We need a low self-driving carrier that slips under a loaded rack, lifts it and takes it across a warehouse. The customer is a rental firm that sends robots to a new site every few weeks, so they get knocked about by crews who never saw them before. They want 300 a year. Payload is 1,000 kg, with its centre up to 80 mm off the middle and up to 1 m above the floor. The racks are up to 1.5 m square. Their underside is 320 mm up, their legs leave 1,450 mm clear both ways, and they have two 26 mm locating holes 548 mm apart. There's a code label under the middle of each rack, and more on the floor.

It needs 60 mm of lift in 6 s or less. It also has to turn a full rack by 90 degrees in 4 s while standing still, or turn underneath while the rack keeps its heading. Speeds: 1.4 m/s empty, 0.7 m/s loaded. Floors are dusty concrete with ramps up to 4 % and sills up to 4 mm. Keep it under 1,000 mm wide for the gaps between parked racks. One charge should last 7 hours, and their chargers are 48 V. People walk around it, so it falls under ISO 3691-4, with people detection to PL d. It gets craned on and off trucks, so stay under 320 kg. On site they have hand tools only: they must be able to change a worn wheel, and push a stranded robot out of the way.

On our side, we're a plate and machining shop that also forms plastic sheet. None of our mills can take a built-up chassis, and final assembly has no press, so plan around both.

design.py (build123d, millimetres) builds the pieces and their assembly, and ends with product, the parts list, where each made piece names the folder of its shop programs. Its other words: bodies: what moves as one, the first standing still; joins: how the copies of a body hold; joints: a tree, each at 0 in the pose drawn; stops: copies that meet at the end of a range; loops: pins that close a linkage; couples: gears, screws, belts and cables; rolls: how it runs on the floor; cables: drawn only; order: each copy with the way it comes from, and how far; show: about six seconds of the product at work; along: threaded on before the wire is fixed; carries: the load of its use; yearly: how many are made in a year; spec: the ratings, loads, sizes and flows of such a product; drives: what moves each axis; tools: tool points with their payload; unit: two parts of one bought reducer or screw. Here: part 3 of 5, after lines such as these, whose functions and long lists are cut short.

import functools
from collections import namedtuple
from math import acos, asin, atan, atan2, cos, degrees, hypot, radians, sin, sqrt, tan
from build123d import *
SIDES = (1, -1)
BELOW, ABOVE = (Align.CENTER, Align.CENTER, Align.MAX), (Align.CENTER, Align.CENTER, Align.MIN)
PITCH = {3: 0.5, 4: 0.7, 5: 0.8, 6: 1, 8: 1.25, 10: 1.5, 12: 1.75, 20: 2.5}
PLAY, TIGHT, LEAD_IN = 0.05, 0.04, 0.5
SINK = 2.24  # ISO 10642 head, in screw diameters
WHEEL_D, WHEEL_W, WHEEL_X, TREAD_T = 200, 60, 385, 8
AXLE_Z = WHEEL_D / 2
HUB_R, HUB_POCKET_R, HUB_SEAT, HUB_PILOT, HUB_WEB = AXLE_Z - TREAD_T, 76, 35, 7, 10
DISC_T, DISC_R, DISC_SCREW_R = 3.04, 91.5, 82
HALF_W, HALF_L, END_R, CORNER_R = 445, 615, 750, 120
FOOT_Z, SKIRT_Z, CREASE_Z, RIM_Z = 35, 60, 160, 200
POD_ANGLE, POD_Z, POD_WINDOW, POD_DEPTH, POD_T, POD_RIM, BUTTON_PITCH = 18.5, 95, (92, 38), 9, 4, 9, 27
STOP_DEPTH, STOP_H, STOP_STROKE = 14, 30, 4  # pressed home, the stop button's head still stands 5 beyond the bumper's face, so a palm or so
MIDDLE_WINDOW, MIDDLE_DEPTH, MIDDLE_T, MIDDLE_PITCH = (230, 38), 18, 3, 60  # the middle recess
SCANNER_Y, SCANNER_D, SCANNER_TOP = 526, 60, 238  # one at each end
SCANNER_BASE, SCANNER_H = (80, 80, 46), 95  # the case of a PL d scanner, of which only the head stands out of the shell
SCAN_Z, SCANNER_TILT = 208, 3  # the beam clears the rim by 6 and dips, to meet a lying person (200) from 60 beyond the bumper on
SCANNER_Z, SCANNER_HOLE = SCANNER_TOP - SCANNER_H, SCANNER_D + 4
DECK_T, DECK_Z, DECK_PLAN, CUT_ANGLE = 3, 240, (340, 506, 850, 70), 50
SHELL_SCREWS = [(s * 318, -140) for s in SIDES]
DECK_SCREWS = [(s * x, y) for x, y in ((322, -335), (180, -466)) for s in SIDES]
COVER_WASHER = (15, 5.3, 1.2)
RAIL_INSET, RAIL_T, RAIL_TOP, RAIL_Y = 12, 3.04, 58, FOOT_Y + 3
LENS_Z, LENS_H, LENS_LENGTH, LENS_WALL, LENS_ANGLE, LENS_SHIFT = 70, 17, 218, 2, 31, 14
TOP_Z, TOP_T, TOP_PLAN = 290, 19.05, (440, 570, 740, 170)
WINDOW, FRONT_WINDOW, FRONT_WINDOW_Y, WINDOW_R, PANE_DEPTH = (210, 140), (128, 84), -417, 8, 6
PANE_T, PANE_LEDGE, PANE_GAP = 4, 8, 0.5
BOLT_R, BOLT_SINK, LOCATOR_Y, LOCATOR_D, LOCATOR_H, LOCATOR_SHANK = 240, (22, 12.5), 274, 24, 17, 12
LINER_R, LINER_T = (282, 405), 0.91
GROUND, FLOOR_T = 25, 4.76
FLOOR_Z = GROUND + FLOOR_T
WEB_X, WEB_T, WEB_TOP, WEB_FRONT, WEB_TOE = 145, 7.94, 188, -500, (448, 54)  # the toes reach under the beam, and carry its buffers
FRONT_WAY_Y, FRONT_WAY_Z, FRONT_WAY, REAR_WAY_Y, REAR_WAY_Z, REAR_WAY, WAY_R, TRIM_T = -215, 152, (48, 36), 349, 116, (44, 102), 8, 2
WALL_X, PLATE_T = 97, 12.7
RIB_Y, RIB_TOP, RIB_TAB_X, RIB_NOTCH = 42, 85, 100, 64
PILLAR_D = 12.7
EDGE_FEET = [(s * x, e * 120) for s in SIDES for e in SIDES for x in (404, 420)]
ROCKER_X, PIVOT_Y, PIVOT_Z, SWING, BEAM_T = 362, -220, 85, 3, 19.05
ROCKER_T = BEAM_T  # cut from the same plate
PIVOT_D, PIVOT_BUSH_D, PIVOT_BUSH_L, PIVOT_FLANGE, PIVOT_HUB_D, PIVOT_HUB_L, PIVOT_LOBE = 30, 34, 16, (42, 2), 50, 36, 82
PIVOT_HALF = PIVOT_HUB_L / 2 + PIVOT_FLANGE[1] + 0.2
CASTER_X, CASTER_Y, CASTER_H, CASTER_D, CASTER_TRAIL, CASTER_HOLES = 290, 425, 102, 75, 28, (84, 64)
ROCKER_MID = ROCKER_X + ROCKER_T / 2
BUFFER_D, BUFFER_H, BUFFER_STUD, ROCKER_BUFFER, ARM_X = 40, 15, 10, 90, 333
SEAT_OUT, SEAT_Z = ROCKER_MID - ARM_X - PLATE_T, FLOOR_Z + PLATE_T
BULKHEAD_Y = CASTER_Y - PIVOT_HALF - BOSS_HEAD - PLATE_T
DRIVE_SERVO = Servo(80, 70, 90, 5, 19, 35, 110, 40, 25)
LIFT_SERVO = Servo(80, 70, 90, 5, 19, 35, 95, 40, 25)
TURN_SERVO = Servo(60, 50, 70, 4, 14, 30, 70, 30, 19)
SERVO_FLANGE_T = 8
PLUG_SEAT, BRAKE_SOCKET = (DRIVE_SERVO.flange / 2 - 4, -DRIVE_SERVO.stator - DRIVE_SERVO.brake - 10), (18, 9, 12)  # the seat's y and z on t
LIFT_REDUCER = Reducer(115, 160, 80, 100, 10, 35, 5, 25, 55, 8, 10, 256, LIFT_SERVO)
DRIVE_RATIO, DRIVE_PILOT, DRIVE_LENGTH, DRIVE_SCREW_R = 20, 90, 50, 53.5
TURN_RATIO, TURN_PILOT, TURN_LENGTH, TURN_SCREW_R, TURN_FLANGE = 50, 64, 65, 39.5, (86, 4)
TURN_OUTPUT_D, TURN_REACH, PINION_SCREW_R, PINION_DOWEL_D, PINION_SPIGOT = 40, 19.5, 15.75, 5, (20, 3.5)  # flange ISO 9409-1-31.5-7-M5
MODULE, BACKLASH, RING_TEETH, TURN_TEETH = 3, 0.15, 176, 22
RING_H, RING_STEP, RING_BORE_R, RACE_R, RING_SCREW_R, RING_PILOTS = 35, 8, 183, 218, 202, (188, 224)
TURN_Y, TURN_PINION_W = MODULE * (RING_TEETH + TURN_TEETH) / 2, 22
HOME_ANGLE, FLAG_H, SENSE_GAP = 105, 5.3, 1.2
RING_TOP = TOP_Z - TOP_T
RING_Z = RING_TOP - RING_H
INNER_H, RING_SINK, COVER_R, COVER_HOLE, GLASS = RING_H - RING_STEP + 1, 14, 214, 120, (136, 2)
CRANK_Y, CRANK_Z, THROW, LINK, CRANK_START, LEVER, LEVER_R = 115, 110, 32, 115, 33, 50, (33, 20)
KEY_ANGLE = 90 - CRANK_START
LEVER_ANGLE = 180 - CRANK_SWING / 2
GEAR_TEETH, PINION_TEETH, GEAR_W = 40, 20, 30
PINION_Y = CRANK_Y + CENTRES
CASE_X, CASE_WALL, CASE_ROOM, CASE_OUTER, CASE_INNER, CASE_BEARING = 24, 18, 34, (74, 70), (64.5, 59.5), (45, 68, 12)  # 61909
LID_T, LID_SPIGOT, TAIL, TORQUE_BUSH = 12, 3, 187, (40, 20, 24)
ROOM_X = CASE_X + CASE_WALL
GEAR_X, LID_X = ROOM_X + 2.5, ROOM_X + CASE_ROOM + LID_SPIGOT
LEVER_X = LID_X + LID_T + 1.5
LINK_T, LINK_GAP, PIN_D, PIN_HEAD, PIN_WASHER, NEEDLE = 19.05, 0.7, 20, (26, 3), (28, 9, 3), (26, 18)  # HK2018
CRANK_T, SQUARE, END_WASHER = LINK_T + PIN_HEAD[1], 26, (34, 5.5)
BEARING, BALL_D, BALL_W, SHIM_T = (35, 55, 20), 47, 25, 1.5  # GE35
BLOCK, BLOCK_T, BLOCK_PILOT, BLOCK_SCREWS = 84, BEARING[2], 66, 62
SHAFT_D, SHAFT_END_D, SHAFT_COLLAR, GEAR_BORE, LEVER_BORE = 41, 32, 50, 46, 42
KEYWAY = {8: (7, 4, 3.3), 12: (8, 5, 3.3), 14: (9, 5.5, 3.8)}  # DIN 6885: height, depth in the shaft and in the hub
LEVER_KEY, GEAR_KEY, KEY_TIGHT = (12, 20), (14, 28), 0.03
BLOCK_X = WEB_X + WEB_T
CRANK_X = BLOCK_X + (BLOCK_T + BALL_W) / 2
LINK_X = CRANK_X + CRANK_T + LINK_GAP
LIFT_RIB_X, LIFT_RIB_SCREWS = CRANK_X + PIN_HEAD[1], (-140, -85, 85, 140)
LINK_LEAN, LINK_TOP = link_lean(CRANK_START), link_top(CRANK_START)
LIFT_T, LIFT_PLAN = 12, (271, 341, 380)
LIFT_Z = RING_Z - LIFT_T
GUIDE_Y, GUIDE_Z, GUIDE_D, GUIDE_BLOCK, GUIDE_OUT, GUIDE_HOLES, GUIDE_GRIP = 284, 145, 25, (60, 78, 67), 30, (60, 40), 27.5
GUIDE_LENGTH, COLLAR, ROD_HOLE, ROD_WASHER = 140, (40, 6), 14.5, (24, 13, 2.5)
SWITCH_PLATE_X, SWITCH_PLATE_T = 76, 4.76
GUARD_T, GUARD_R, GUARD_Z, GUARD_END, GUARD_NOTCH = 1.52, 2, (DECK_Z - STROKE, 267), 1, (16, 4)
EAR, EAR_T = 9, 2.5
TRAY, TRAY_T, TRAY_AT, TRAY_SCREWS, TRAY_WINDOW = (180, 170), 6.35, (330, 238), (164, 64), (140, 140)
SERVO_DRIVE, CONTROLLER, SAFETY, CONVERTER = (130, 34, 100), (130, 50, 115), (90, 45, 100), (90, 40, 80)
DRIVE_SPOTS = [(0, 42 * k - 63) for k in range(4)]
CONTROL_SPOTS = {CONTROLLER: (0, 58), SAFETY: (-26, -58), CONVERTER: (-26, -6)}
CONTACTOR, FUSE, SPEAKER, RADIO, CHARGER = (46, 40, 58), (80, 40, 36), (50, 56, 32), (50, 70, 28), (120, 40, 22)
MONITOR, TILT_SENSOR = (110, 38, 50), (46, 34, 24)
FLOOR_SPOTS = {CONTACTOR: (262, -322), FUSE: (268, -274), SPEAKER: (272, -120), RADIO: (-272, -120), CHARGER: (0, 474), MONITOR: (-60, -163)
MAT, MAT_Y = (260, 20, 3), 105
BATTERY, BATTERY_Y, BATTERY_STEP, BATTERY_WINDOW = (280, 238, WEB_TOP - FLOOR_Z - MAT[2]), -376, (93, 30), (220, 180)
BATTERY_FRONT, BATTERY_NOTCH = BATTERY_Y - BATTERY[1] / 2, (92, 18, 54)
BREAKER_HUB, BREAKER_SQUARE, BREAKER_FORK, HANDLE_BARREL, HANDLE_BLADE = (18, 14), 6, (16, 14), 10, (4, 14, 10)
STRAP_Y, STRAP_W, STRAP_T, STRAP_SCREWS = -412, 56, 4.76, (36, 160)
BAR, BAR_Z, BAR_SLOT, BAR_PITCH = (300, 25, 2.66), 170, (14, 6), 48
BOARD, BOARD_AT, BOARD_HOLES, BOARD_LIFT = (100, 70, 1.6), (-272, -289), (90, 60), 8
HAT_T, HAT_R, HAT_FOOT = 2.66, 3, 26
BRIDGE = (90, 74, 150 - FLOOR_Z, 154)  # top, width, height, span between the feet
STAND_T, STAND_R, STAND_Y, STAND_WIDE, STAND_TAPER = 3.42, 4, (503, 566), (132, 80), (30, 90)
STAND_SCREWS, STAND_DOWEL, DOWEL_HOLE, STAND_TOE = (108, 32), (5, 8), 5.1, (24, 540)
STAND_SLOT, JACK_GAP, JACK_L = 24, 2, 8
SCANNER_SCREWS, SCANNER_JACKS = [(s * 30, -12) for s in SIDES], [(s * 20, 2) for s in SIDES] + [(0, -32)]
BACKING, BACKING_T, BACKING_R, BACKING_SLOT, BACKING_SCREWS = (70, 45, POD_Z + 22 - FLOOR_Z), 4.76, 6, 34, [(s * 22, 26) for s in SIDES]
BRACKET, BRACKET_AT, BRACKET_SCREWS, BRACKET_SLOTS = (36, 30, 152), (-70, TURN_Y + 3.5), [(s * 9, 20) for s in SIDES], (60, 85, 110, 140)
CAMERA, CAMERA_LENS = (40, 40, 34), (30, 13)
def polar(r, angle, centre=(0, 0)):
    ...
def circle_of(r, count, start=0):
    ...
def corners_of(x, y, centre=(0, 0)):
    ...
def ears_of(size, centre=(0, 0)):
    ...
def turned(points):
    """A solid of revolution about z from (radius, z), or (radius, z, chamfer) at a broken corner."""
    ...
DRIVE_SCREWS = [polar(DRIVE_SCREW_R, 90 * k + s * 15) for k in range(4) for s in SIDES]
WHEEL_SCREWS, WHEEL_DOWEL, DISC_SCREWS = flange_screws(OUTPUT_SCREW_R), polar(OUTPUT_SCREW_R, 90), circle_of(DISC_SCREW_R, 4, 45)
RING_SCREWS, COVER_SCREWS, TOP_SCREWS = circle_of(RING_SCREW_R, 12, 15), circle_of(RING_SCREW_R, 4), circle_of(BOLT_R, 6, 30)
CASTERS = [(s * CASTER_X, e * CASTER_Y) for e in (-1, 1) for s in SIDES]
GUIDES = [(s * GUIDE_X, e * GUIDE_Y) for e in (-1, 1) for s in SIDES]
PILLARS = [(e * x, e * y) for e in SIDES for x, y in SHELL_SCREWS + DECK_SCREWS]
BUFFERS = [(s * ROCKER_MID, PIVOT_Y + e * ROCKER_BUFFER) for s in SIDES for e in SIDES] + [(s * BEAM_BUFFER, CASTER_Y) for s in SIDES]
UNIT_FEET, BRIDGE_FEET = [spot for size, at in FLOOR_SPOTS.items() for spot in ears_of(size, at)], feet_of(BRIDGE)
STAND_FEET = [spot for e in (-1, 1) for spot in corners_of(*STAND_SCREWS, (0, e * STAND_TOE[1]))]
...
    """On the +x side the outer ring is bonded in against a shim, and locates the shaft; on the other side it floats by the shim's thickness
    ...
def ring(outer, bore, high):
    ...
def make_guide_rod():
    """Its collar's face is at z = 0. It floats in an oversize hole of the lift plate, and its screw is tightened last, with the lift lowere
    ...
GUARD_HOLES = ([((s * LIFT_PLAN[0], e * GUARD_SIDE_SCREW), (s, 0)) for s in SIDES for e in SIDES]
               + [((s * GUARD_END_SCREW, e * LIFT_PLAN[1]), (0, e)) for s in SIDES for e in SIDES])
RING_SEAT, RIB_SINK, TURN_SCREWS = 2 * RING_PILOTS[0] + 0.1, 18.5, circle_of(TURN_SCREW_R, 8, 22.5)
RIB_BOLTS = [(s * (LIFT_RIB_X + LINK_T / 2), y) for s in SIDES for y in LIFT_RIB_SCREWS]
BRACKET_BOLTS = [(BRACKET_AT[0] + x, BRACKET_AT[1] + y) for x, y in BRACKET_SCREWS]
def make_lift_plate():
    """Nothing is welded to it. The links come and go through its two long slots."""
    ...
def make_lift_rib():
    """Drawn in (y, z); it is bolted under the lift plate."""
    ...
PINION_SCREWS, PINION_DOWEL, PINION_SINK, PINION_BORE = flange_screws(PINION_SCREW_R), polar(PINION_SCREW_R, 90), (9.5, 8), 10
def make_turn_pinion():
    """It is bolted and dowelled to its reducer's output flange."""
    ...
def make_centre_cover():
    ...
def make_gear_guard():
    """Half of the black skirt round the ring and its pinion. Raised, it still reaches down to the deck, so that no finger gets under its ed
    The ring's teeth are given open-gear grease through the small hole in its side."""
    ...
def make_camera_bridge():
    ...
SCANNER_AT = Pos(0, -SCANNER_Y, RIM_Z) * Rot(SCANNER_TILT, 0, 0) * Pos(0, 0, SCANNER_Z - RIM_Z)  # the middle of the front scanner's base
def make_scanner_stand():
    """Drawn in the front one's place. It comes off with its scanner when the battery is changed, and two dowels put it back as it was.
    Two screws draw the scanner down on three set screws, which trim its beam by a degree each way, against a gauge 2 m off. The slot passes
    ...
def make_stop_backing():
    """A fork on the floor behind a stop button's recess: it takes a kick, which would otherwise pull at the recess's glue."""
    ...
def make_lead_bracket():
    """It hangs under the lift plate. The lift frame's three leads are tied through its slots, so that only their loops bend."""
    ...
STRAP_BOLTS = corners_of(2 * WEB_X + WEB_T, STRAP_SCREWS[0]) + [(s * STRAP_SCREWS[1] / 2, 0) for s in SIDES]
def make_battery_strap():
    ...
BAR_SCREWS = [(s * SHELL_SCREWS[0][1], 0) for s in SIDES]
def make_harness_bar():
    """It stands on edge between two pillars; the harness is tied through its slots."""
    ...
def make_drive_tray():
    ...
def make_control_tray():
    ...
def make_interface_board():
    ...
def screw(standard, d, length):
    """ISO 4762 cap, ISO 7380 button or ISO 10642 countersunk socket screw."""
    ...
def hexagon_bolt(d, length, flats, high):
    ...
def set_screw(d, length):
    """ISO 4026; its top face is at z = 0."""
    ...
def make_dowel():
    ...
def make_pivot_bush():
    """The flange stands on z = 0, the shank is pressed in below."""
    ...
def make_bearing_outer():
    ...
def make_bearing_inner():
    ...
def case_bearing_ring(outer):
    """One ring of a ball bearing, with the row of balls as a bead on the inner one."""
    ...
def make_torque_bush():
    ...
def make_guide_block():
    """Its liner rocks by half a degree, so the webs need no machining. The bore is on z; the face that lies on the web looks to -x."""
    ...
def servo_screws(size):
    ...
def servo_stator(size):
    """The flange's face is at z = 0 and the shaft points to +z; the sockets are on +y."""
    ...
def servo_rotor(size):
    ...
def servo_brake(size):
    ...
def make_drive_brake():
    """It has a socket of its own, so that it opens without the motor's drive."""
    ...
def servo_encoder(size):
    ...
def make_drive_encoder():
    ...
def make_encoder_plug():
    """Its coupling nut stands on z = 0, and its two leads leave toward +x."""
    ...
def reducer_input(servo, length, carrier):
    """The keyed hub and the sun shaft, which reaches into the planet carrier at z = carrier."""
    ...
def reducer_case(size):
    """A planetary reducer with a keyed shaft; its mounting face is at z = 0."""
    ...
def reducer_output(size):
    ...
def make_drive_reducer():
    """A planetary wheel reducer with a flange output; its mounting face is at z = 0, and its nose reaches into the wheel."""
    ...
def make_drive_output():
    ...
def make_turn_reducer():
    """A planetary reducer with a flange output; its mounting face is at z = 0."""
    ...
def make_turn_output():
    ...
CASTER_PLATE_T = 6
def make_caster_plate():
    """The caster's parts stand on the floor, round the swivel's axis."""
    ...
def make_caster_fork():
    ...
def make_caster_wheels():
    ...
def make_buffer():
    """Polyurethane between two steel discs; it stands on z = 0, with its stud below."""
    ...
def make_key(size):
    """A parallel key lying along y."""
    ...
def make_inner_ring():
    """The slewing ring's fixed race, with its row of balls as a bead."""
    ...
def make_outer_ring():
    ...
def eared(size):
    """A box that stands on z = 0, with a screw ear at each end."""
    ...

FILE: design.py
SOCKET_H, SOCKET_ROW = 8, 11


def socket_x(size, count, k):
    return (k - (count - 1) / 2) * size[0] / count


def make_unit(size, sockets, fins=0, rows=(0,)):
    """An electric unit with rows of keyed sockets or terminals on top."""
    with BuildPart() as part:
        add(eared(size))
        with Locations([(socket_x(size, sockets, k), row * SOCKET_ROW, size[2]) for k in range(sockets) for row in rows]):
            Box(size[0] / sockets - 3, 14, SOCKET_H, align=ABOVE)
        if fins:
            with Locations((0, size[1] / 2, 10)), GridLocations(size[0] / (fins + 1), 0, fins, 1):
                Box(5, 12, size[2], align=ABOVE, mode=Mode.SUBTRACT)
    return part.part


def make_speaker():
    with BuildPart() as part:
        add(eared(SPEAKER))
        with Locations((0, 0, SPEAKER[2])):
            Cone(8, 21, 8, align=BELOW, mode=Mode.SUBTRACT)
    return part.part


def make_radio():
    with BuildPart() as part:
        add(make_unit(RADIO, 1))
        with Locations([(0, s * 26, RADIO[2]) for s in SIDES]):
            Cone(5, 3.5, 110, align=ABOVE)
    return part.part


def make_charge_block():
    """Its two contact pads reach down through the floor."""
    with BuildPart() as part:
        add(make_unit(CHARGER, 3))
        with Locations([(s * 30, 0) for s in SIDES]):
            Box(40, 24, 9, align=BELOW)
        chamfer(part.edges().group_by(Axis.Z)[0], 3)
    return part.part


def make_camera():
    with BuildPart() as part:
        add(eared(CAMERA))
        with Locations((0, 0, CAMERA[2])):
            Cylinder(CAMERA_LENS[0] / 2, CAMERA_LENS[1], align=ABOVE)
    return part.part


def make_camera_glass():
    with BuildPart() as part:
        Cylinder(GLASS[0] / 2, GLASS[1], align=ABOVE)
    return part.part


def make_pane():
    with BuildPart() as part:
        extrude(front_window(PANE_GAP), amount=PANE_T)
    return part.part


def make_scanner():
    r, window = SCANNER_D / 2, SCAN_Z - SCANNER_Z - 7
    with BuildPart() as part:
        with BuildSketch():
            RectangleRounded(*SCANNER_BASE[:2], 6)
        extrude(amount=SCANNER_BASE[2])
        add(turned([(0, 0), (r, 0), (r, window), (r - 1, window), (r - 3, SCANNER_H - 5), (r - 2, SCANNER_H - 5), (r - 2, SCANNER_H, 2), (0, SCANNER_H)]))
        with Locations(SCANNER_SCREWS):
            Cylinder(2, 11, align=ABOVE, mode=Mode.SUBTRACT)
    return part.part


BATTERY_PORTS = corners_of(30, 22, (100, 128)) + [(x, 117) for x in (-85, -115)]  # charge minus, minus, charge plus, plus, auxiliary, data
BATTERY_SCREWS = [(x, STRAP_Y - BATTERY_Y) for x, _ in STRAP_BOLTS[4:]]


BREAKER_Z = POD_Z - FLOOR_Z - MAT[2]
BREAKER_SCREW = (0, -(BATTERY[1] + BREAKER_HUB[1]) / 2)


def make_battery():
    """Its sockets and the hub of its main breaker look to the front, and the handle stands over the centre of mass."""
    long, wide, high = BATTERY
    with BuildPart() as part:
        with BuildSketch():
            RectangleRounded(long, wide, 6)
        extrude(amount=high)
        with Locations((0, wide / 2, high)):  # step under the gear guard
            Box(long, 2 * BATTERY_STEP[0], 2 * BATTERY_STEP[1], mode=Mode.SUBTRACT)
        with Locations(Plane.XZ.offset(wide / 2)), Locations(BATTERY_PORTS):
            Cylinder(9, SOCKET_H, align=ABOVE)
        with Locations((0, -wide / 2, high)):  # notch behind the scanner
            Box(BATTERY_NOTCH[0], 2 * BATTERY_NOTCH[1], 2 * BATTERY_NOTCH[2], mode=Mode.SUBTRACT)
        with BuildSketch(Plane.XZ.offset(wide / 2)):
            with Locations((0, BREAKER_Z)):
                Circle(BREAKER_HUB[0] / 2)
                Rectangle(BREAKER_SQUARE + PLAY, BREAKER_SQUARE + PLAY, mode=Mode.SUBTRACT)
        extrude(amount=BREAKER_HUB[1])
        with Locations((*BREAKER_SCREW, BREAKER_Z)):
            Cylinder(2, BREAKER_HUB[0], align=ABOVE, mode=Mode.SUBTRACT)
        with BuildSketch(Plane.XZ.offset(-16)):
            with Locations((0, high)):
                RectangleRounded(134, 84, 18)
                RectangleRounded(114, 64, 8, mode=Mode.SUBTRACT)
        extrude(amount=14)
        with Locations([(x, y, high) for x, y in BATTERY_SCREWS]):
            Cylinder(2, 9, align=BELOW, mode=Mode.SUBTRACT)
    return part.part


def make_breaker_shaft():
    """It stands in the breaker's hub on z = 0. The handle's blade drops into its fork as the shell is lowered."""
    wide, high = BREAKER_FORK
    tip = BATTERY_FRONT - pod_plane(0).origin.Y - MIDDLE_DEPTH - HANDLE_BARREL - 2
    with BuildPart() as part:
        Box(BREAKER_SQUARE, BREAKER_SQUARE, tip - high, align=ABOVE)
        with Locations((0, 0, tip)):
            Cylinder(wide / 2, high, align=BELOW)
            Box(HANDLE_BLADE[0] + 1.5, wide, HANDLE_BLADE[2], align=BELOW, mode=Mode.SUBTRACT)
    return part.part


def make_breaker_handle():
    """Its wing stays inside the recess; a padlock through the wing keeps it at off."""
    with BuildPart() as part:
        add(turned([(0, -HANDLE_BARREL), (11, -HANDLE_BARREL), (11, 0), (15, 0), (15, 4, 1), (0, 4)]))
        with Locations((0, 0, -HANDLE_BARREL)):
            Box(*HANDLE_BLADE, align=BELOW)
        with BuildSketch(Plane.XY.offset(4)):
            SlotOverall(26, 8, rotation=90)
        extrude(amount=MIDDLE_DEPTH - 4)
        with Locations(Plane.YZ * Pos(0, 11)):
            Cylinder(3.25, 10, mode=Mode.SUBTRACT)
    return part.part


def make_battery_mat():
    """As fitted: squeezed from 4 to 3, it takes up the pack's tolerance in height."""
    with BuildPart() as part:
        Box(*MAT, align=ABOVE)
    return part.part


def make_edge_trim(size):
    """A U-section strip round a cable way in a web."""
    with BuildPart() as part:
        for z, inner, mode in ((-TRIM_T, -TRIM_T, Mode.ADD), (0, 0, Mode.SUBTRACT)):
            with BuildSketch(Plane.XY.offset(z)):
                RectangleRounded(size[0] + 2 * TRIM_T, size[1] + 2 * TRIM_T, WAY_R + TRIM_T)
                RectangleRounded(size[0] + 2 * inner, size[1] + 2 * inner, WAY_R + inner, mode=Mode.SUBTRACT)
            extrude(amount=WEB_T - 2 * z, mode=mode)
    return part.part


def make_lead_bush():
    r = LIGHT_LEAD[1] / 2
    with BuildPart() as part:
        add(turned([(2, -1.5), (r + 2, -1.5), (r + 2, 0), (r, 0), (r, RAIL_T - 0.2), (2, RAIL_T - 0.2)]))
    return part.part


SWITCH_L, BUTTON_L, STOP_L = 45, 30, 36


def make_proximity_switch():
    """M12 x 1; the sensing face is at z = 0."""
    with BuildPart() as part:
        add(turned([(0, 0), (6, 0, LEAD_IN), (6, 10 - SWITCH_L), (4, 10 - SWITCH_L), (4, -SWITCH_L), (0, -SWITCH_L)]))
    return part.part


def make_button():
    with BuildPart() as part:
        add(turned([(0, -BUTTON_L), (8, -BUTTON_L), (8, -14), (9.5, -14), (9.5, 0), (11.5, 0), (11.5, 4, 1.5), (8, 4), (8, 3), (7, 3), (7, 6, 1), (0, 6)]))
    return part.part


def make_stop_button():
    shroud = STOP_H - STOP_STROKE - 10
    with BuildPart() as part:
        add(turned([(0, -STOP_L), (10, -STOP_L), (10, -14), (11, -14), (11, 0), (14, 0), (14, 4), (12, 4), (12, shroud), (9, shroud), (9, shroud + STOP_STROKE),
                    (15, shroud + STOP_STROKE), (15, STOP_H, 3), (0, STOP_H)]))
    return part.part


def panel_unit(face):
    """For a 22 hole, with that profile in front of the panel."""
    with BuildPart() as part:
        add(turned([(0, -BUTTON_L), (10, -BUTTON_L), (10, -14), (11, -14), (11, 0), *face]))
    return part.part


def make_sonar():
    return panel_unit([(13, 0), (13, 3, 1), (8, 3), (8, 2), (0, 2)])


def make_key_switch():
    with BuildPart() as part:
        add(panel_unit([(13, 0), (13, 6, 1.5), (7, 6), (7, 7), (0, 7)]))
        with Locations((0, 0, 7)):
            Box(2, 8, 10, mode=Mode.SUBTRACT)
    return part.part


def make_service_socket():
    return panel_unit([(14, 0), (14, 3), (13, 3), (13, 12, 1.5), (0, 12)])


def make_blanking_plug():
    with BuildPart() as part:
        add(turned([(0, -HANDLE_BARREL), (11, -HANDLE_BARREL), (11, 0), (14, 0), (14, 2, 1), (0, 2)]))
    return part.part


def make_panel_nut(d, flats):
    with BuildPart() as part:
        with BuildSketch():
            RegularPolygon(flats / 2, 6, major_radius=False, rotation=30)
            Circle(d / 2, mode=Mode.SUBTRACT)
        extrude(amount=-3)
    return part.part


def make_camera_nut():
    with BuildPart() as part:
        with BuildSketch():
            RegularPolygon(3.5, 6, major_radius=False)
        extrude(amount=3.2)
        Cylinder(3.4, 5, align=ABOVE)
        Hole(2)
    return part.part


def make_board_spacer():
    with BuildPart() as part:
        with BuildSketch():
            RegularPolygon(2.75, 6, major_radius=False)
        extrude(amount=BOARD_LIFT)
        Cylinder(1.5, 5, align=BELOW)
        with Locations((0, 0, BOARD_LIFT)):
            Cylinder(1.5, 6, align=BELOW, mode=Mode.SUBTRACT)
    return part.part


# ---------------------------------------------------------------- places

def across(s, x, y=0, z=0):
    """On side s, x from the middle; the piece's z points outward and its y up."""
    return Plane((s * x, y, z), x_dir=(0, s, 0), z_dir=(s, 0, 0)).location


def upright(s, x, t, y=0, z=0, angle=0):
    """A plate of thickness t that is drawn in (y, z), with its inner face x from the middle on side s."""
    return across(1, x if s > 0 else -x - t, y, z) * Rot(0, 0, angle)


def rearward(y, z=0):
    """The piece's z points to the rear and its y up."""
    return Plane((0, y, z), x_dir=(-1, 0, 0), z_dir=(0, 1, 0)).location


def spread(places, spots, z=0, flip=False):
    """A pattern of spots on each of the places."""
    return [place * Pos(x, y, z) * Rot(180 * flip, 0, 0) for place in places for x, y in spots]


FLIP, HERE = Rot(180, 0, 0), [Pos(0, 0, 0)]
HALVES = [Rot(0, 0, 0), Rot(0, 0, 180)]
ENDS = (-1, 1)
CRANKS = [(s, e * CRANK_Y) for e in ENDS for s in SIDES]
PIVOTS = [across(s, ROCKER_MID, PIVOT_Y, PIVOT_Z) for s in SIDES] + [rearward(CASTER_Y, PIVOT_Z)]
DRIVES = [across(s, ROCKER_X, 0, AXLE_Z) for s in SIDES]
DRIVE_MOTORS = [place * Pos(0, 0, -DRIVE_LENGTH) for place in DRIVES]
PLUGS = [Pos((place * Pos(0, *PLUG_SEAT)).position) * half for place, half in zip(DRIVE_MOTORS, HALVES)]
WHEELS = [across(s, WHEEL_X, 0, AXLE_Z) for s in SIDES]
SHAFTS = [upright(1, 0, 0, e * CRANK_Y, CRANK_Z, KEY_ANGLE) for e in ENDS]
BLOCKS = [across(s, BLOCK_X, y, CRANK_Z) for s, y in CRANKS]
GUIDE_BLOCKS = [Pos(x, y, GUIDE_Z) * Rot(0, 0, 0 if x > 0 else 180) for x, y in GUIDES]
CASE, LID, TORQUE_AT = across(1, CASE_X, CRANK_Y, CRANK_Z), across(1, LID_X, CRANK_Y, CRANK_Z), across(1, WALL_X, CRANK_Y + TAIL, CRANK_Z)
CASE_BEARINGS = [across(1, x, y, CRANK_Z) for y in (CRANK_Y, PINION_Y) for x in (ROOM_X - CASE_BEARING[2], ROOM_X + CASE_ROOM)]
LIFT_GEARBOX = across(1, CASE_X, PINION_Y, CRANK_Z)
LIFT_MOTOR = LIFT_GEARBOX * Pos(0, 0, -LIFT_REDUCER.length)
LIFT_OUTPUT = LIFT_GEARBOX * Rot(0, 0, 180 + (180 - KEY_ANGLE * GEAR_TEETH) / PINION_TEETH)
TURN_GEARBOX = Pos(0, TURN_Y, LIFT_Z)
TURN_MOTOR = TURN_GEARBOX * Pos(0, 0, -TURN_LENGTH) * Rot(0, 0, 90)
TURN_OUTPUT = TURN_GEARBOX * Rot(0, 0, 270 + 180 / TURN_TEETH)
CRANK_PIN = polar(THROW, KEY_ANGLE + 180, (0, CRANK_Z))
ROD_PIN = polar(LEVER, KEY_ANGLE + LEVER_ANGLE, (0, CRANK_Z))
PINS = ([across(s, CRANK_X + CRANK_T, y + CRANK_PIN[0], CRANK_PIN[1]) for s, y in CRANKS] + [across(s, CRANK_X + CRANK_T, y, LINK_TOP) for s, y in CRANKS]
        + [across(1, LEVER_X + CRANK_T, e * CRANK_Y + ROD_PIN[0], ROD_PIN[1]) for e in ENDS])
CRANK_FACES = [across(s, CRANK_X + CRANK_T, y, CRANK_Z) for s, y in CRANKS]

SEATS = [Pos(x, y, FLOOR_Z) * Rot(0, 0, 0 if x > 0 else 180) for x, y in BUFFERS]
LIGHTS = [half * Pos(0, 0, LENS_Z) * Rot(0, turn, 0) * Pos(0, 0, -LENS_Z) * LIGHT_AT for half in HALVES for turn in (0, 180)]
BUTTON_POD, RESET_POD = (half * pod_plane(-1).location for half in HALVES)
STOP_PODS, MIDDLE_PODS = ([half * pod_plane(s).location for half in HALVES] for s in (1, 0))
(*SONARS, BREAKER_HANDLE), (KEY_SWITCH, SERVICE_SOCKET, BLANK) = (spread([place], MIDDLE_SPOTS, -MIDDLE_DEPTH) for place in MIDDLE_PODS)
BUTTONS = spread([BUTTON_POD], BUTTON_SPOTS, -POD_DEPTH) + spread([RESET_POD], [(0, 0)], -POD_DEPTH)
DRIVE_TRAY, CONTROL_TRAY = (Pos(s * TRAY_AT[0], TRAY_AT[1], FLOOR_Z) for s in SIDES)
SCANNERS = [half * SCANNER_AT for half in HALVES]
CAMERAS = [Pos(0, 0, FLOOR_Z + BRIDGE[2]) * Rot(0, 0, 90), Pos(0, 0, FLOOR_Z + BRIDGE[2] - HAT_T) * FLIP]
BARS = [across(s, SHELL_SCREWS[0][0] - PILLAR_D / 2 - BAR[2], 0, BAR_Z) for s in SIDES]
LEAD_BUSHES = [across(s, HALF_W - RAIL_INSET - RAIL_T, -e * LIGHT_LEAD[0], LENS_Z) for e in ENDS for s in SIDES]
SWITCHES = [across(1, LEVER_X - SENSE_GAP, y, z) for y, z in END_SWITCHES] + [Pos(*HOME, RING_Z + RING_STEP - FLAG_H - SENSE_GAP)]

# Every screw in metal, the buffers and the three pivot pins go in with medium-strength thread locker.
SCREWS = {
    "Caster screw": ("ISO4762", 10, 16), "Reducer screw": ("ISO4762", 6, 20), "Motor screw": ("ISO4762", 5, 16), "Wheel screw": ("ISO4762", 6, 20),
    "Disc screw": ("ISO10642", 3, 10), "Gearbox screw": ("ISO4762", 10, 25), "Lid screw": ("ISO10642", 5, 25), "Block screw": ("ISO4762", 8, 20),
    "End screw": ("ISO10642", 8, 25), "Pin screw": ("ISO7380", 8, 40), "Rib screw": ("ISO10642", 8, 25), "Bracket screw": ("ISO4762", 4, 12),
    "Guide screw": ("ISO4762", 8, 35), "Rod screw": ("ISO4762", 12, 30), "Ring screw": ("ISO4762", 10, 25), "Plate screw": ("ISO4762", 12, 30),
    "Turn motor screw": ("ISO4762", 4, 16), "Turn reducer screw": ("ISO4762", 4, 12), "Pinion screw": ("ISO4762", 5, 20), "Backing screw": ("ISO4762", 6, 10),
    "Guard screw": ("ISO7380", 4, 8), "Pillar screw": ("ISO7380", 5, 12), "Edge screw": ("ISO7380", 4, 10), "Shell screw": ("ISO7380", 5, 16), "Deck screw": ("ISO7380", 5, 16),
    "Tray screw": ("ISO4762", 4, 12), "Unit screw": ("ISO4762", 4, 8), "Floor screw": ("ISO4762", 4, 8), "Camera screw": ("ISO4762", 4, 12), "Bar screw": ("ISO7380", 4, 12),
    "Scanner screw": ("ISO4762", 4, 12), "Strap screw": ("ISO7380", 4, 12), "Cover screw": ("ISO7380", 4, 8), "Board screw": ("ISO4762", 3, 6)}


def copies(places, piece):
    return [place * piece for place in places]


def screws(name, places):
    return copies(places, screw(*SCREWS[name]))


if __name__ == "__main__":
    on_floor = lambda size: Pos(*FLOOR_SPOTS[size], FLOOR_Z)
    on_tray = lambda size: CONTROL_TRAY * Pos(*CONTROL_SPOTS[size], TRAY_T)
    casters = [Pos(x, y, 0) for x, y in CASTERS]
    bearings = [place * Pos(0, 0, BLOCK_T / 2) for place in BLOCKS]
    assembly = Compound(children=[
        Pos(0, 0, GROUND) * make_floor(),  # Floor-1
        *copies([upright(s, WEB_X, WEB_T) for s in SIDES], make_web()),  # Web
        rearward(BULKHEAD_Y) * make_bulkhead(),  # Bulkhead-1
        upright(1, WALL_X, PLATE_T) * make_gearbox_wall(),  # Gearbox wall-1
        Pos(0, RIB_Y + WEB_T, 0) * Rot(90, 0, 0) * make_cross_rib(),  # Cross rib-1
        upright(1, SWITCH_PLATE_X, SWITCH_PLATE_T) * make_switch_plate(),  # Switch plate-1
        across(1, 0, PIVOT_Y, PIVOT_Z) * make_cross_tube(),  # Cross tube-1
        *copies([place * Pos(0, 0, -PIVOT_HALF) for place in PIVOTS], make_pivot_boss()),  # Pivot boss
        *copies(HALVES, make_rail()),  # Rail
        *copies([upright(s, WEB_X, WEB_T, *WAYS[FRONT_WAY]) for s in SIDES], make_edge_trim(FRONT_WAY)),  # Front trim
        *copies([upright(s, WEB_X, WEB_T, *WAYS[REAR_WAY]) for s in SIDES], make_edge_trim(REAR_WAY)),  # Rear trim
        *copies(LEAD_BUSHES, make_lead_bush()),  # Lead bush
        *copies([upright(s, ARM_X, PLATE_T, PIVOT_Y) for s in SIDES], make_stop_arm()),  # Stop arm
        *copies(SEATS, make_buffer_seat()),  # Buffer seat
        *copies(spread(HERE, BUFFERS, SEAT_Z), make_buffer()),  # Buffer
        *copies([upright(s, ROCKER_X, ROCKER_T) for s in SIDES], make_rocker()),  # Rocker
        rearward(CASTER_Y - BEAM_T / 2) * make_beam(),  # Beam-1
        *copies([Pos(x, y, CASTER_H) * Rot(0, 0, 0 if x > 0 else 180) for x, y in CASTERS], make_caster_shelf()),  # Caster shelf
        *copies(PIVOTS, make_pivot_hub()),  # Pivot hub
        *copies([place * turn * Pos(0, 0, PIVOT_HUB_L / 2) for place in PIVOTS for turn in (HERE[0], FLIP)], make_pivot_bush()),  # Pivot bush
        *copies([place * Pos(0, 0, PIVOT_HALF) for place in PIVOTS], make_pivot_pin()),  # Pivot pin
        *copies(casters, make_caster_plate()),  # Caster plate
        *copies(casters, make_caster_fork()),  # Caster fork
        *copies([across(1, x, y + CASTER_TRAIL, CASTER_D / 2) for x, y in CASTERS], make_caster_wheels()),  # Caster wheels
        *screws("Caster screw", spread(casters, corners_of(*CASTER_HOLES), CASTER_H - CASTER_PLATE_T, flip=True)),  # Caster screw
        *copies(DRIVES, make_drive_reducer()),  # Drive reducer
        *copies(DRIVES, reducer_input(DRIVE_SERVO, DRIVE_LENGTH, -6)),  # Drive reducer input
        *copies(DRIVES, make_drive_output()),  # Drive reducer output
        *screws("Reducer screw", spread(DRIVES, DRIVE_SCREWS, -8, flip=True)),  # Reducer screw
        *copies(DRIVE_MOTORS, servo_stator(DRIVE_SERVO)),  # Drive stator
        *copies(DRIVE_MOTORS, servo_rotor(DRIVE_SERVO)),  # Drive rotor
        *copies(DRIVE_MOTORS, make_drive_brake()),  # Drive brake
        *copies(DRIVE_MOTORS, make_drive_encoder()),  # Drive encoder
        *copies(PLUGS, make_encoder_plug()),  # Encoder plug
        *screws("Motor screw", spread(DRIVE_MOTORS + [LIFT_MOTOR], servo_screws(DRIVE_SERVO), -SERVO_FLANGE_T, flip=True)),  # Motor screw
        *copies(WHEELS, make_wheel_hub()),  # Wheel hub
        *copies(WHEELS, make_tread()),  # Tread
        *screws("Wheel screw", spread(WHEELS, WHEEL_SCREWS, HUB_SEAT + HUB_WEB)),  # Wheel screw
        *copies([place * Pos(0, 0, WHEEL_W) for place in WHEELS], make_wheel_disc()),  # Wheel disc
        *screws("Disc screw", spread(WHEELS, DISC_SCREWS, WHEEL_W + DISC_T)),  # Disc screw
        LIFT_GEARBOX * reducer_case(LIFT_REDUCER),  # Lift reducer-1
        LIFT_GEARBOX * reducer_input(LIFT_SERVO, LIFT_REDUCER.length, -30),  # Lift reducer input-1
        LIFT_OUTPUT * reducer_output(LIFT_REDUCER),  # Lift reducer output-1
        *screws("Gearbox screw", spread([CASE], LIFT_SCREWS, CASE_WALL - LIFT_SINK[1])),  # Gearbox screw
        LIFT_MOTOR * servo_stator(LIFT_SERVO),  # Lift stator-1
        LIFT_MOTOR * servo_rotor(LIFT_SERVO),  # Lift rotor-1
        LIFT_MOTOR * servo_brake(LIFT_SERVO),  # Lift brake-1
        LIFT_MOTOR * servo_encoder(LIFT_SERVO),  # Lift encoder-1
        CASE * make_gear_case(),  # Gear case-1
        LID * make_case_lid(),  # Case lid-1
        *screws("Lid screw", spread([LID], LID_SCREWS, LID_T)),  # Lid screw
        *copies(CASE_BEARINGS, case_bearing_ring(outer=True)),  # Case bearing outer
        *copies(CASE_BEARINGS, case_bearing_ring(outer=False)),  # Case bearing inner
        TORQUE_AT * Pos(0, 0, -TORQUE_BUSH[2] / 2) * make_torque_bush(),  # Torque bush-1
        TORQUE_AT * Pos(0, 0, -TORQUE_BUSH[2]) * FLIP * hexagon_bolt(12, 35, 18, 7.5),  # Torque screw-1
        LIFT_OUTPUT * Pos(0, 0, CASE_WALL - CASE_BEARING[2]) * make_lift_pinion(),  # Lift pinion-1
        *copies(SHAFTS, make_crankshaft()),  # Crankshaft
        SHAFTS[1] * Plane.YZ.location * Pos(0, KEYSEATS[0][1], GEAR_BORE / 2 - KEYWAY[GEAR_KEY[0]][1]) * make_key(GEAR_KEY),  # Gear key-1
        *copies([place * Plane.YZ.location * Pos(0, KEYSEATS[1][1], LEVER_BORE / 2 - KEYWAY[LEVER_KEY[0]][1]) for place in SHAFTS], make_key(LEVER_KEY)),  # Lever key
        *copies([place * Pos(0, 0, LEVER_X) for place in SHAFTS], make_lever()),  # Lever
        SHAFTS[1] * Pos(0, 0, GEAR_X) * make_lift_gear(),  # Lift gear-1
        upright(1, LEVER_X + CRANK_T + LINK_GAP, LINK_T, *ROD_PIN) * make_coupling_rod(),  # Coupling rod-1
        *copies(BLOCKS, make_bearing_block()),  # Bearing block
        *copies(bearings, make_bearing_outer()),  # Bearing outer ring
        *copies(bearings, make_bearing_inner()),  # Bearing inner ring
        *copies([place * Pos(0, 0, -SHIM_T) for place in BLOCKS[::2]], ring(BEARING[1] - 0.1, 45, SHIM_T)),  # Bearing shim
        *screws("Block screw", spread(BLOCKS, corners_of(BLOCK_SCREWS, BLOCK_SCREWS), BLOCK_T - BLOCK_SINK[1])),  # Block screw
        *copies([across(s, CRANK_X, y, CRANK_Z) * Rot(0, 0, KEY_ANGLE if s > 0 else 180 - KEY_ANGLE) for s, y in CRANKS], make_crank()),  # Crank
        *copies([place * Pos(0, 0, -END_WASHER[1]) for place in CRANK_FACES], make_end_washer()),  # End washer
        *screws("End screw", CRANK_FACES),  # End screw
        *copies([upright(s, LINK_X, LINK_T, y + CRANK_PIN[0], CRANK_PIN[1], 90 - LINK_LEAN) for s, y in CRANKS], make_link()),  # Link
        *copies([place * Pos(0, 0, (PIN_JOURNAL - NEEDLE[1]) / 2) for place in PINS], ring(NEEDLE[0], PIN_D, NEEDLE[1])),  # Needle bush
        *copies(PINS, make_link_pin()),  # Link pin
        *copies([place * Pos(0, 0, PIN_JOURNAL) for place in PINS], ring(*PIN_WASHER)),  # Pin washer
        *screws("Pin screw", [place * Pos(0, 0, PIN_JOURNAL + PIN_WASHER[2]) for place in PINS]),  # Pin screw
        *copies(GUIDE_BLOCKS, make_guide_block()),  # Guide block
        *screws("Guide screw", spread([place * Plane.YZ.location for place in GUIDE_BLOCKS], GUIDE_SCREWS, GUIDE_GRIP - GUIDE_OUT)),  # Guide screw
        *copies(spread(HERE, GUIDES, LIFT_Z), make_guide_rod()),  # Guide rod
        Pos(0, 0, LIFT_Z) * make_lift_plate(),  # Lift plate-1
        *copies([upright(s, LIFT_RIB_X, LINK_T) for s in SIDES], make_lift_rib()),  # Lift rib
        *screws("Rib screw", spread(HERE, RIB_BOLTS, RING_Z - (RIB_SINK - SINK * 8) / 2)),  # Rib screw
        *copies(spread(HERE, GUIDES, RING_Z), ring(*ROD_WASHER)),  # Rod washer
        *screws("Rod screw", spread(HERE, GUIDES, RING_Z + ROD_WASHER[2])),  # Rod screw
        Pos(*BRACKET_AT, LIFT_Z) * make_lead_bracket(),  # Lead bracket-1
        *screws("Bracket screw", spread(HERE, BRACKET_BOLTS, LIFT_Z - HAT_T, flip=True)),  # Bracket screw
        Pos(0, 0, RING_Z) * make_inner_ring(),  # Slewing ring inner-1
        Pos(0, 0, RING_Z) * make_outer_ring(),  # Slewing ring outer-1
        *screws("Ring screw", spread(HERE, RING_SCREWS, RING_Z + INNER_H - RING_SINK)),  # Ring screw
        Pos(0, 0, RING_Z + INNER_H) * make_centre_cover(),  # Centre cover-1
        Pos(0, 0, RING_Z + INNER_H + GUARD_T) * make_camera_glass(),  # Camera glass-1
        *screws("Cover screw", spread(HERE, COVER_SCREWS, RING_Z + INNER_H + GUARD_T)),  # Cover screw
        Pos(*HOME, RING_Z + RING_STEP) * FLIP * hexagon_bolt(8, 12, 13, FLAG_H),  # Flag screw-1
        TURN_GEARBOX * make_turn_reducer(),  # Turn reducer-1
        TURN_MOTOR * Pos(0, 0, TURN_LENGTH) * reducer_input(TURN_SERVO, TURN_LENGTH, -12),  # Turn reducer input-1
        TURN_OUTPUT * make_turn_output(),  # Turn reducer output-1
        *screws("Turn reducer screw", spread([TURN_GEARBOX], TURN_SCREWS, -TURN_FLANGE[1], flip=True)),  # Turn reducer screw
        TURN_MOTOR * servo_stator(TURN_SERVO),  # Turn stator-1
        TURN_MOTOR * servo_rotor(TURN_SERVO),  # Turn rotor-1
        TURN_MOTOR * servo_brake(TURN_SERVO),  # Turn brake-1
        TURN_MOTOR * servo_encoder(TURN_SERVO),  # Turn encoder-1
        *screws("Turn motor screw", spread([TURN_MOTOR], servo_screws(TURN_SERVO), -SERVO_FLANGE_T, flip=True)),  # Turn motor screw
        TURN_OUTPUT * Pos(0, 0, TURN_REACH) * make_turn_pinion(),  # Turn pinion-1
        *screws("Pinion screw", spread([TURN_OUTPUT], PINION_SCREWS, TURN_REACH + TURN_PINION_W - PINION_SINK[1])),  # Pinion screw
        *copies(HALVES, make_gear_guard()),  # Gear guard
        *screws("Guard screw", [Plane((*at, LIFT_Z + LIFT_T / 2), z_dir=(*out, 0)).offset(GUARD_T).location for at, out in GUARD_HOLES]),  # Guard screw
        Pos(0, 0, RING_TOP) * make_top_plate(),  # Top plate-1
        Pos(0, 0, RING_TOP - LINER_T) * make_plate_liner(),  # Plate liner-1
        Pos(0, 0, TOP_Z - PANE_DEPTH - PANE_T) * make_pane(),  # Pane-1
        *copies(spread(HERE, LOCATORS, TOP_Z), make_locating_pin()),  # Locating pin
        *screws("Plate screw", spread(HERE, TOP_SCREWS, TOP_Z - BOLT_SINK[1])),  # Plate screw
        *copies(SWITCHES, make_proximity_switch()),  # Proximity switch
        *copies([across(1, SWITCH_PLATE_X, y, z) for y, z in END_SWITCHES] + [Pos(*HOME, LIFT_Z)], make_panel_nut(12, 17)),  # Switch nut
        *copies([Pos(0, BATTERY_Y + e * MAT_Y, FLOOR_Z) for e in ENDS], make_battery_mat()),  # Battery mat
        Pos(0, BATTERY_Y, FLOOR_Z + MAT[2]) * make_battery(),  # Battery-1
        Pos(0, BATTERY_FRONT, POD_Z) * Rot(90, 0, 0) * make_breaker_shaft(),  # Breaker shaft-1
        Pos(0, BATTERY_Y + BREAKER_SCREW[1], POD_Z + BREAKER_SQUARE / 2 + JACK_L) * set_screw(4, JACK_L),  # Shaft screw-1
        Pos(0, STRAP_Y, WEB_TOP) * make_battery_strap(),  # Battery strap-1
        *screws("Strap screw", spread([Pos(0, STRAP_Y, WEB_TOP)], STRAP_BOLTS, STRAP_T)),  # Strap screw
        DRIVE_TRAY * make_drive_tray(),  # Drive tray-1
        CONTROL_TRAY * make_control_tray(),  # Control tray-1
        *screws("Tray screw", spread(HERE, TRAY_BOLTS, FLOOR_Z + TRAY_T)),  # Tray screw
        *copies(spread([DRIVE_TRAY], DRIVE_SPOTS, TRAY_T), make_unit(SERVO_DRIVE, 4, fins=11)),  # Servo drive
        on_tray(CONTROLLER) * make_unit(CONTROLLER, 7, fins=11, rows=SIDES),  # Controller-1
        on_tray(SAFETY) * make_unit(SAFETY, 7, rows=SIDES),  # Safety controller-1
        on_tray(CONVERTER) * make_unit(CONVERTER, 3, fins=7),  # Converter-1
        *screws("Unit screw", spread([DRIVE_TRAY], DRIVE_EARS, TRAY_T + EAR_T) + spread([CONTROL_TRAY], CONTROL_EARS, TRAY_T + EAR_T)),  # Unit screw
        on_floor(CONTACTOR) * make_unit(CONTACTOR, 3),  # Contactor-1
        on_floor(FUSE) * make_unit(FUSE, 6),  # Fuse-1
        on_floor(SPEAKER) * make_speaker(),  # Speaker-1
        on_floor(RADIO) * make_radio(),  # Radio-1
        on_floor(CHARGER) * make_charge_block(),  # Charge block-1
        on_floor(MONITOR) * make_unit(MONITOR, 7),  # Drive monitor-1
        on_floor(TILT_SENSOR) * make_unit(TILT_SENSOR, 1),  # Tilt sensor-1
        Pos(0, 0, FLOOR_Z) * make_camera_bridge(),  # Camera bridge-1
        *copies(CAMERAS, make_camera()),  # Camera
        *screws("Camera screw", spread(CAMERAS, ears_of(CAMERA), EAR_T)),  # Camera screw
        *copies(spread(CAMERAS, ears_of(CAMERA), -HAT_T, flip=True), make_camera_nut()),  # Camera nut
        *copies(HALVES, make_scanner_stand()),  # Scanner stand
        *copies(spread(HERE, STAND_DOWELS, FLOOR_Z + STAND_T - STAND_DOWEL[1]), make_dowel()),  # Stand dowel
        *copies(SCANNERS, make_scanner()),  # Scanner
        *copies(spread(SCANNERS, SCANNER_JACKS, -JACK_L, flip=True), set_screw(4, JACK_L)),  # Jack screw
        *screws("Scanner screw", spread(SCANNERS, SCANNER_SCREWS, -JACK_GAP - STAND_T, flip=True)),  # Scanner screw
        *screws("Floor screw", spread(HERE, UNIT_FEET, FLOOR_Z + EAR_T) + spread(HERE, BRIDGE_FEET, FLOOR_Z + HAT_T) + spread(HERE, STAND_FEET, FLOOR_Z + STAND_T)),  # Floor screw
        *copies(BACKINGS, make_stop_backing()),  # Stop backing
        *screws("Backing screw", spread(BACKINGS, BACKING_SCREWS, BACKING_T)),  # Backing screw
        *copies(spread(HERE, corners_of(*BOARD_HOLES, BOARD_AT), FLOOR_Z), make_board_spacer()),  # Board spacer
        Pos(*BOARD_AT, FLOOR_Z + BOARD_LIFT) * make_interface_board(),  # Interface board-1
        *screws("Board screw", spread(HERE, corners_of(*BOARD_HOLES, BOARD_AT), FLOOR_Z + BOARD_LIFT + BOARD[2])),  # Board screw
        *copies(HALVES, make_bumper()),  # Bumper
        *copies(HALVES, make_edge_carrier()),  # Edge carrier
        *copies(HALVES, make_arch_edge()),  # Arch edge
        *screws("Edge screw", spread(HERE, EDGE_FEET, GROUND, flip=True)),  # Edge screw
        *copies(LIGHTS, make_led_strip()),  # LED strip
        *copies(LIGHTS, make_lens()),  # Lens
        *copies(spread(HERE, PILLARS, FLOOR_Z), make_pillar()),  # Pillar
        *screws("Pillar screw", spread(HERE, PILLARS, GROUND, flip=True)),  # Pillar screw
        *copies(BARS, make_harness_bar()),  # Harness bar
        *screws("Bar screw", spread(BARS, BAR_SCREWS, flip=True)),  # Bar screw

        *copies(HALVES, make_shell()),  # Shell
        BUTTON_POD * make_button_recess(),  # Button recess-1
        RESET_POD * make_reset_recess(),  # Reset recess-1
        *copies(STOP_PODS, make_stop_recess()),  # Stop recess
        BUTTONS[0] * make_button(),  # Power button-1
        *copies(BUTTONS[1:], make_button()),  # Button
        *copies([place * Pos(0, 0, -POD_T) for place in BUTTONS], make_panel_nut(19, 22)),  # Button nut
        *copies([place * Pos(0, 0, -STOP_DEPTH) for place in STOP_PODS], make_stop_button()),  # Stop button
        *copies([place * Pos(0, 0, -STOP_DEPTH - POD_T) for place in STOP_PODS], make_panel_nut(22, 27)),  # Stop nut
        *copies(MIDDLE_PODS, make_middle_recess()),  # Middle recess
        *copies(SONARS, make_sonar()),  # Sonar
        BREAKER_HANDLE * make_breaker_handle(),  # Breaker handle-1
        BLANK * make_blanking_plug(),  # Blanking plug-1
        KEY_SWITCH * make_key_switch(),  # Key switch-1
        SERVICE_SOCKET * make_service_socket(),  # Service socket-1
        *copies(spread(MIDDLE_PODS, MIDDLE_SPOTS, -MIDDLE_DEPTH - MIDDLE_T), make_panel_nut(22, 27)),  # Panel nut
        *copies(spread(HALVES, SHELL_SCREWS, RIM_Z) + spread(HALVES, DECK_SCREWS, RIM_Z + DECK_T), ring(*COVER_WASHER)),  # Cover washer
        *screws("Shell screw", spread(HALVES, SHELL_SCREWS, RIM_Z + COVER_WASHER[2])),  # Shell screw
        *copies(HALVES, make_deck()),  # Deck
        *screws("Deck screw", spread(HALVES, DECK_SCREWS, RIM_Z + DECK_T + COVER_WASHER[2])),  # Deck screw
    ])


# ---------------------------------------------------------------- the product

def made(name, material, finish, **more):
    return {name: {"folder": name.lower().replace(" ", "_"), "material": material, "finish": finish, **more}}


def bought(name, what, finish, grams, material="steel", **more):
    return {name: {"bought": what, "finish": finish, "material": material, "grams": grams, **more}}


def thread(d, spots, z0, z1, male=False, pitch=None):
    return [{"male": male, "d": d, "pitch": pitch or PITCH[d], "from": [x, y, z0], "to": [x, y, z1]} for x, y in spots]


def servo_pieces(name, what, grams, **encoder):
    parts = zip(("stator", "rotor", "brake", "encoder"), ("black paint", "steel", "dark grey paint", "black plastic"), grams, ({}, {}, {}, encoder))
    return {k: v for part, finish, mass, more in parts for k, v in bought(f"{name} {part}", what, finish, mass, **more).items()}


def reducer_pieces(name, what, grams, case_threads, output_threads):
    return (bought(f"{name} reducer", what, "aluminium", grams[0], threads=case_threads) | bought(f"{name} reducer input", what, "steel", grams[1])
            | bought(f"{name} reducer output", what, "steel", grams[2], threads=output_threads))


def motor_threads(servo, length):
    return thread(servo.screw, servo_screws(servo), -length, 12 - length)


def shaft_reducer_pieces(name, what, grams, size):
    return reducer_pieces(name, what, grams, motor_threads(size.servo, size.length) + thread(size.screw, circle_of(size.circle / 2, 4, 45), 0, -2 * size.screw),
                          thread(size.end_screw, MIDDLE, size.reach, size.reach - 2.4 * size.end_screw))


MIDDLE = [(0, 0)]
S235, S355, C45, ALLOY, ALUMINIUM = "mild steel S235", "structural steel S355", "steel C45", "alloy steel 42CrMo4", "aluminium 6061-T6"
FRAME, BLACK, WHITE, OXIDE = "#1e1f22 paint", "#141414 paint", "#e9ecf2 plastic", "blackened steel"
CASTER, RING = "twin-wheel swivel castor 75 mm, polyurethane, 450 kg", "four-point ball slewing ring 436, outer gear m3 z176, sealed"
MAIN_BEARING, BALL_BEARING = "spherical plain bearing GE35 35x55x25, steel on PTFE fabric, sealed, 110 kN", "ball bearing 61909-2RS 45x68x12"
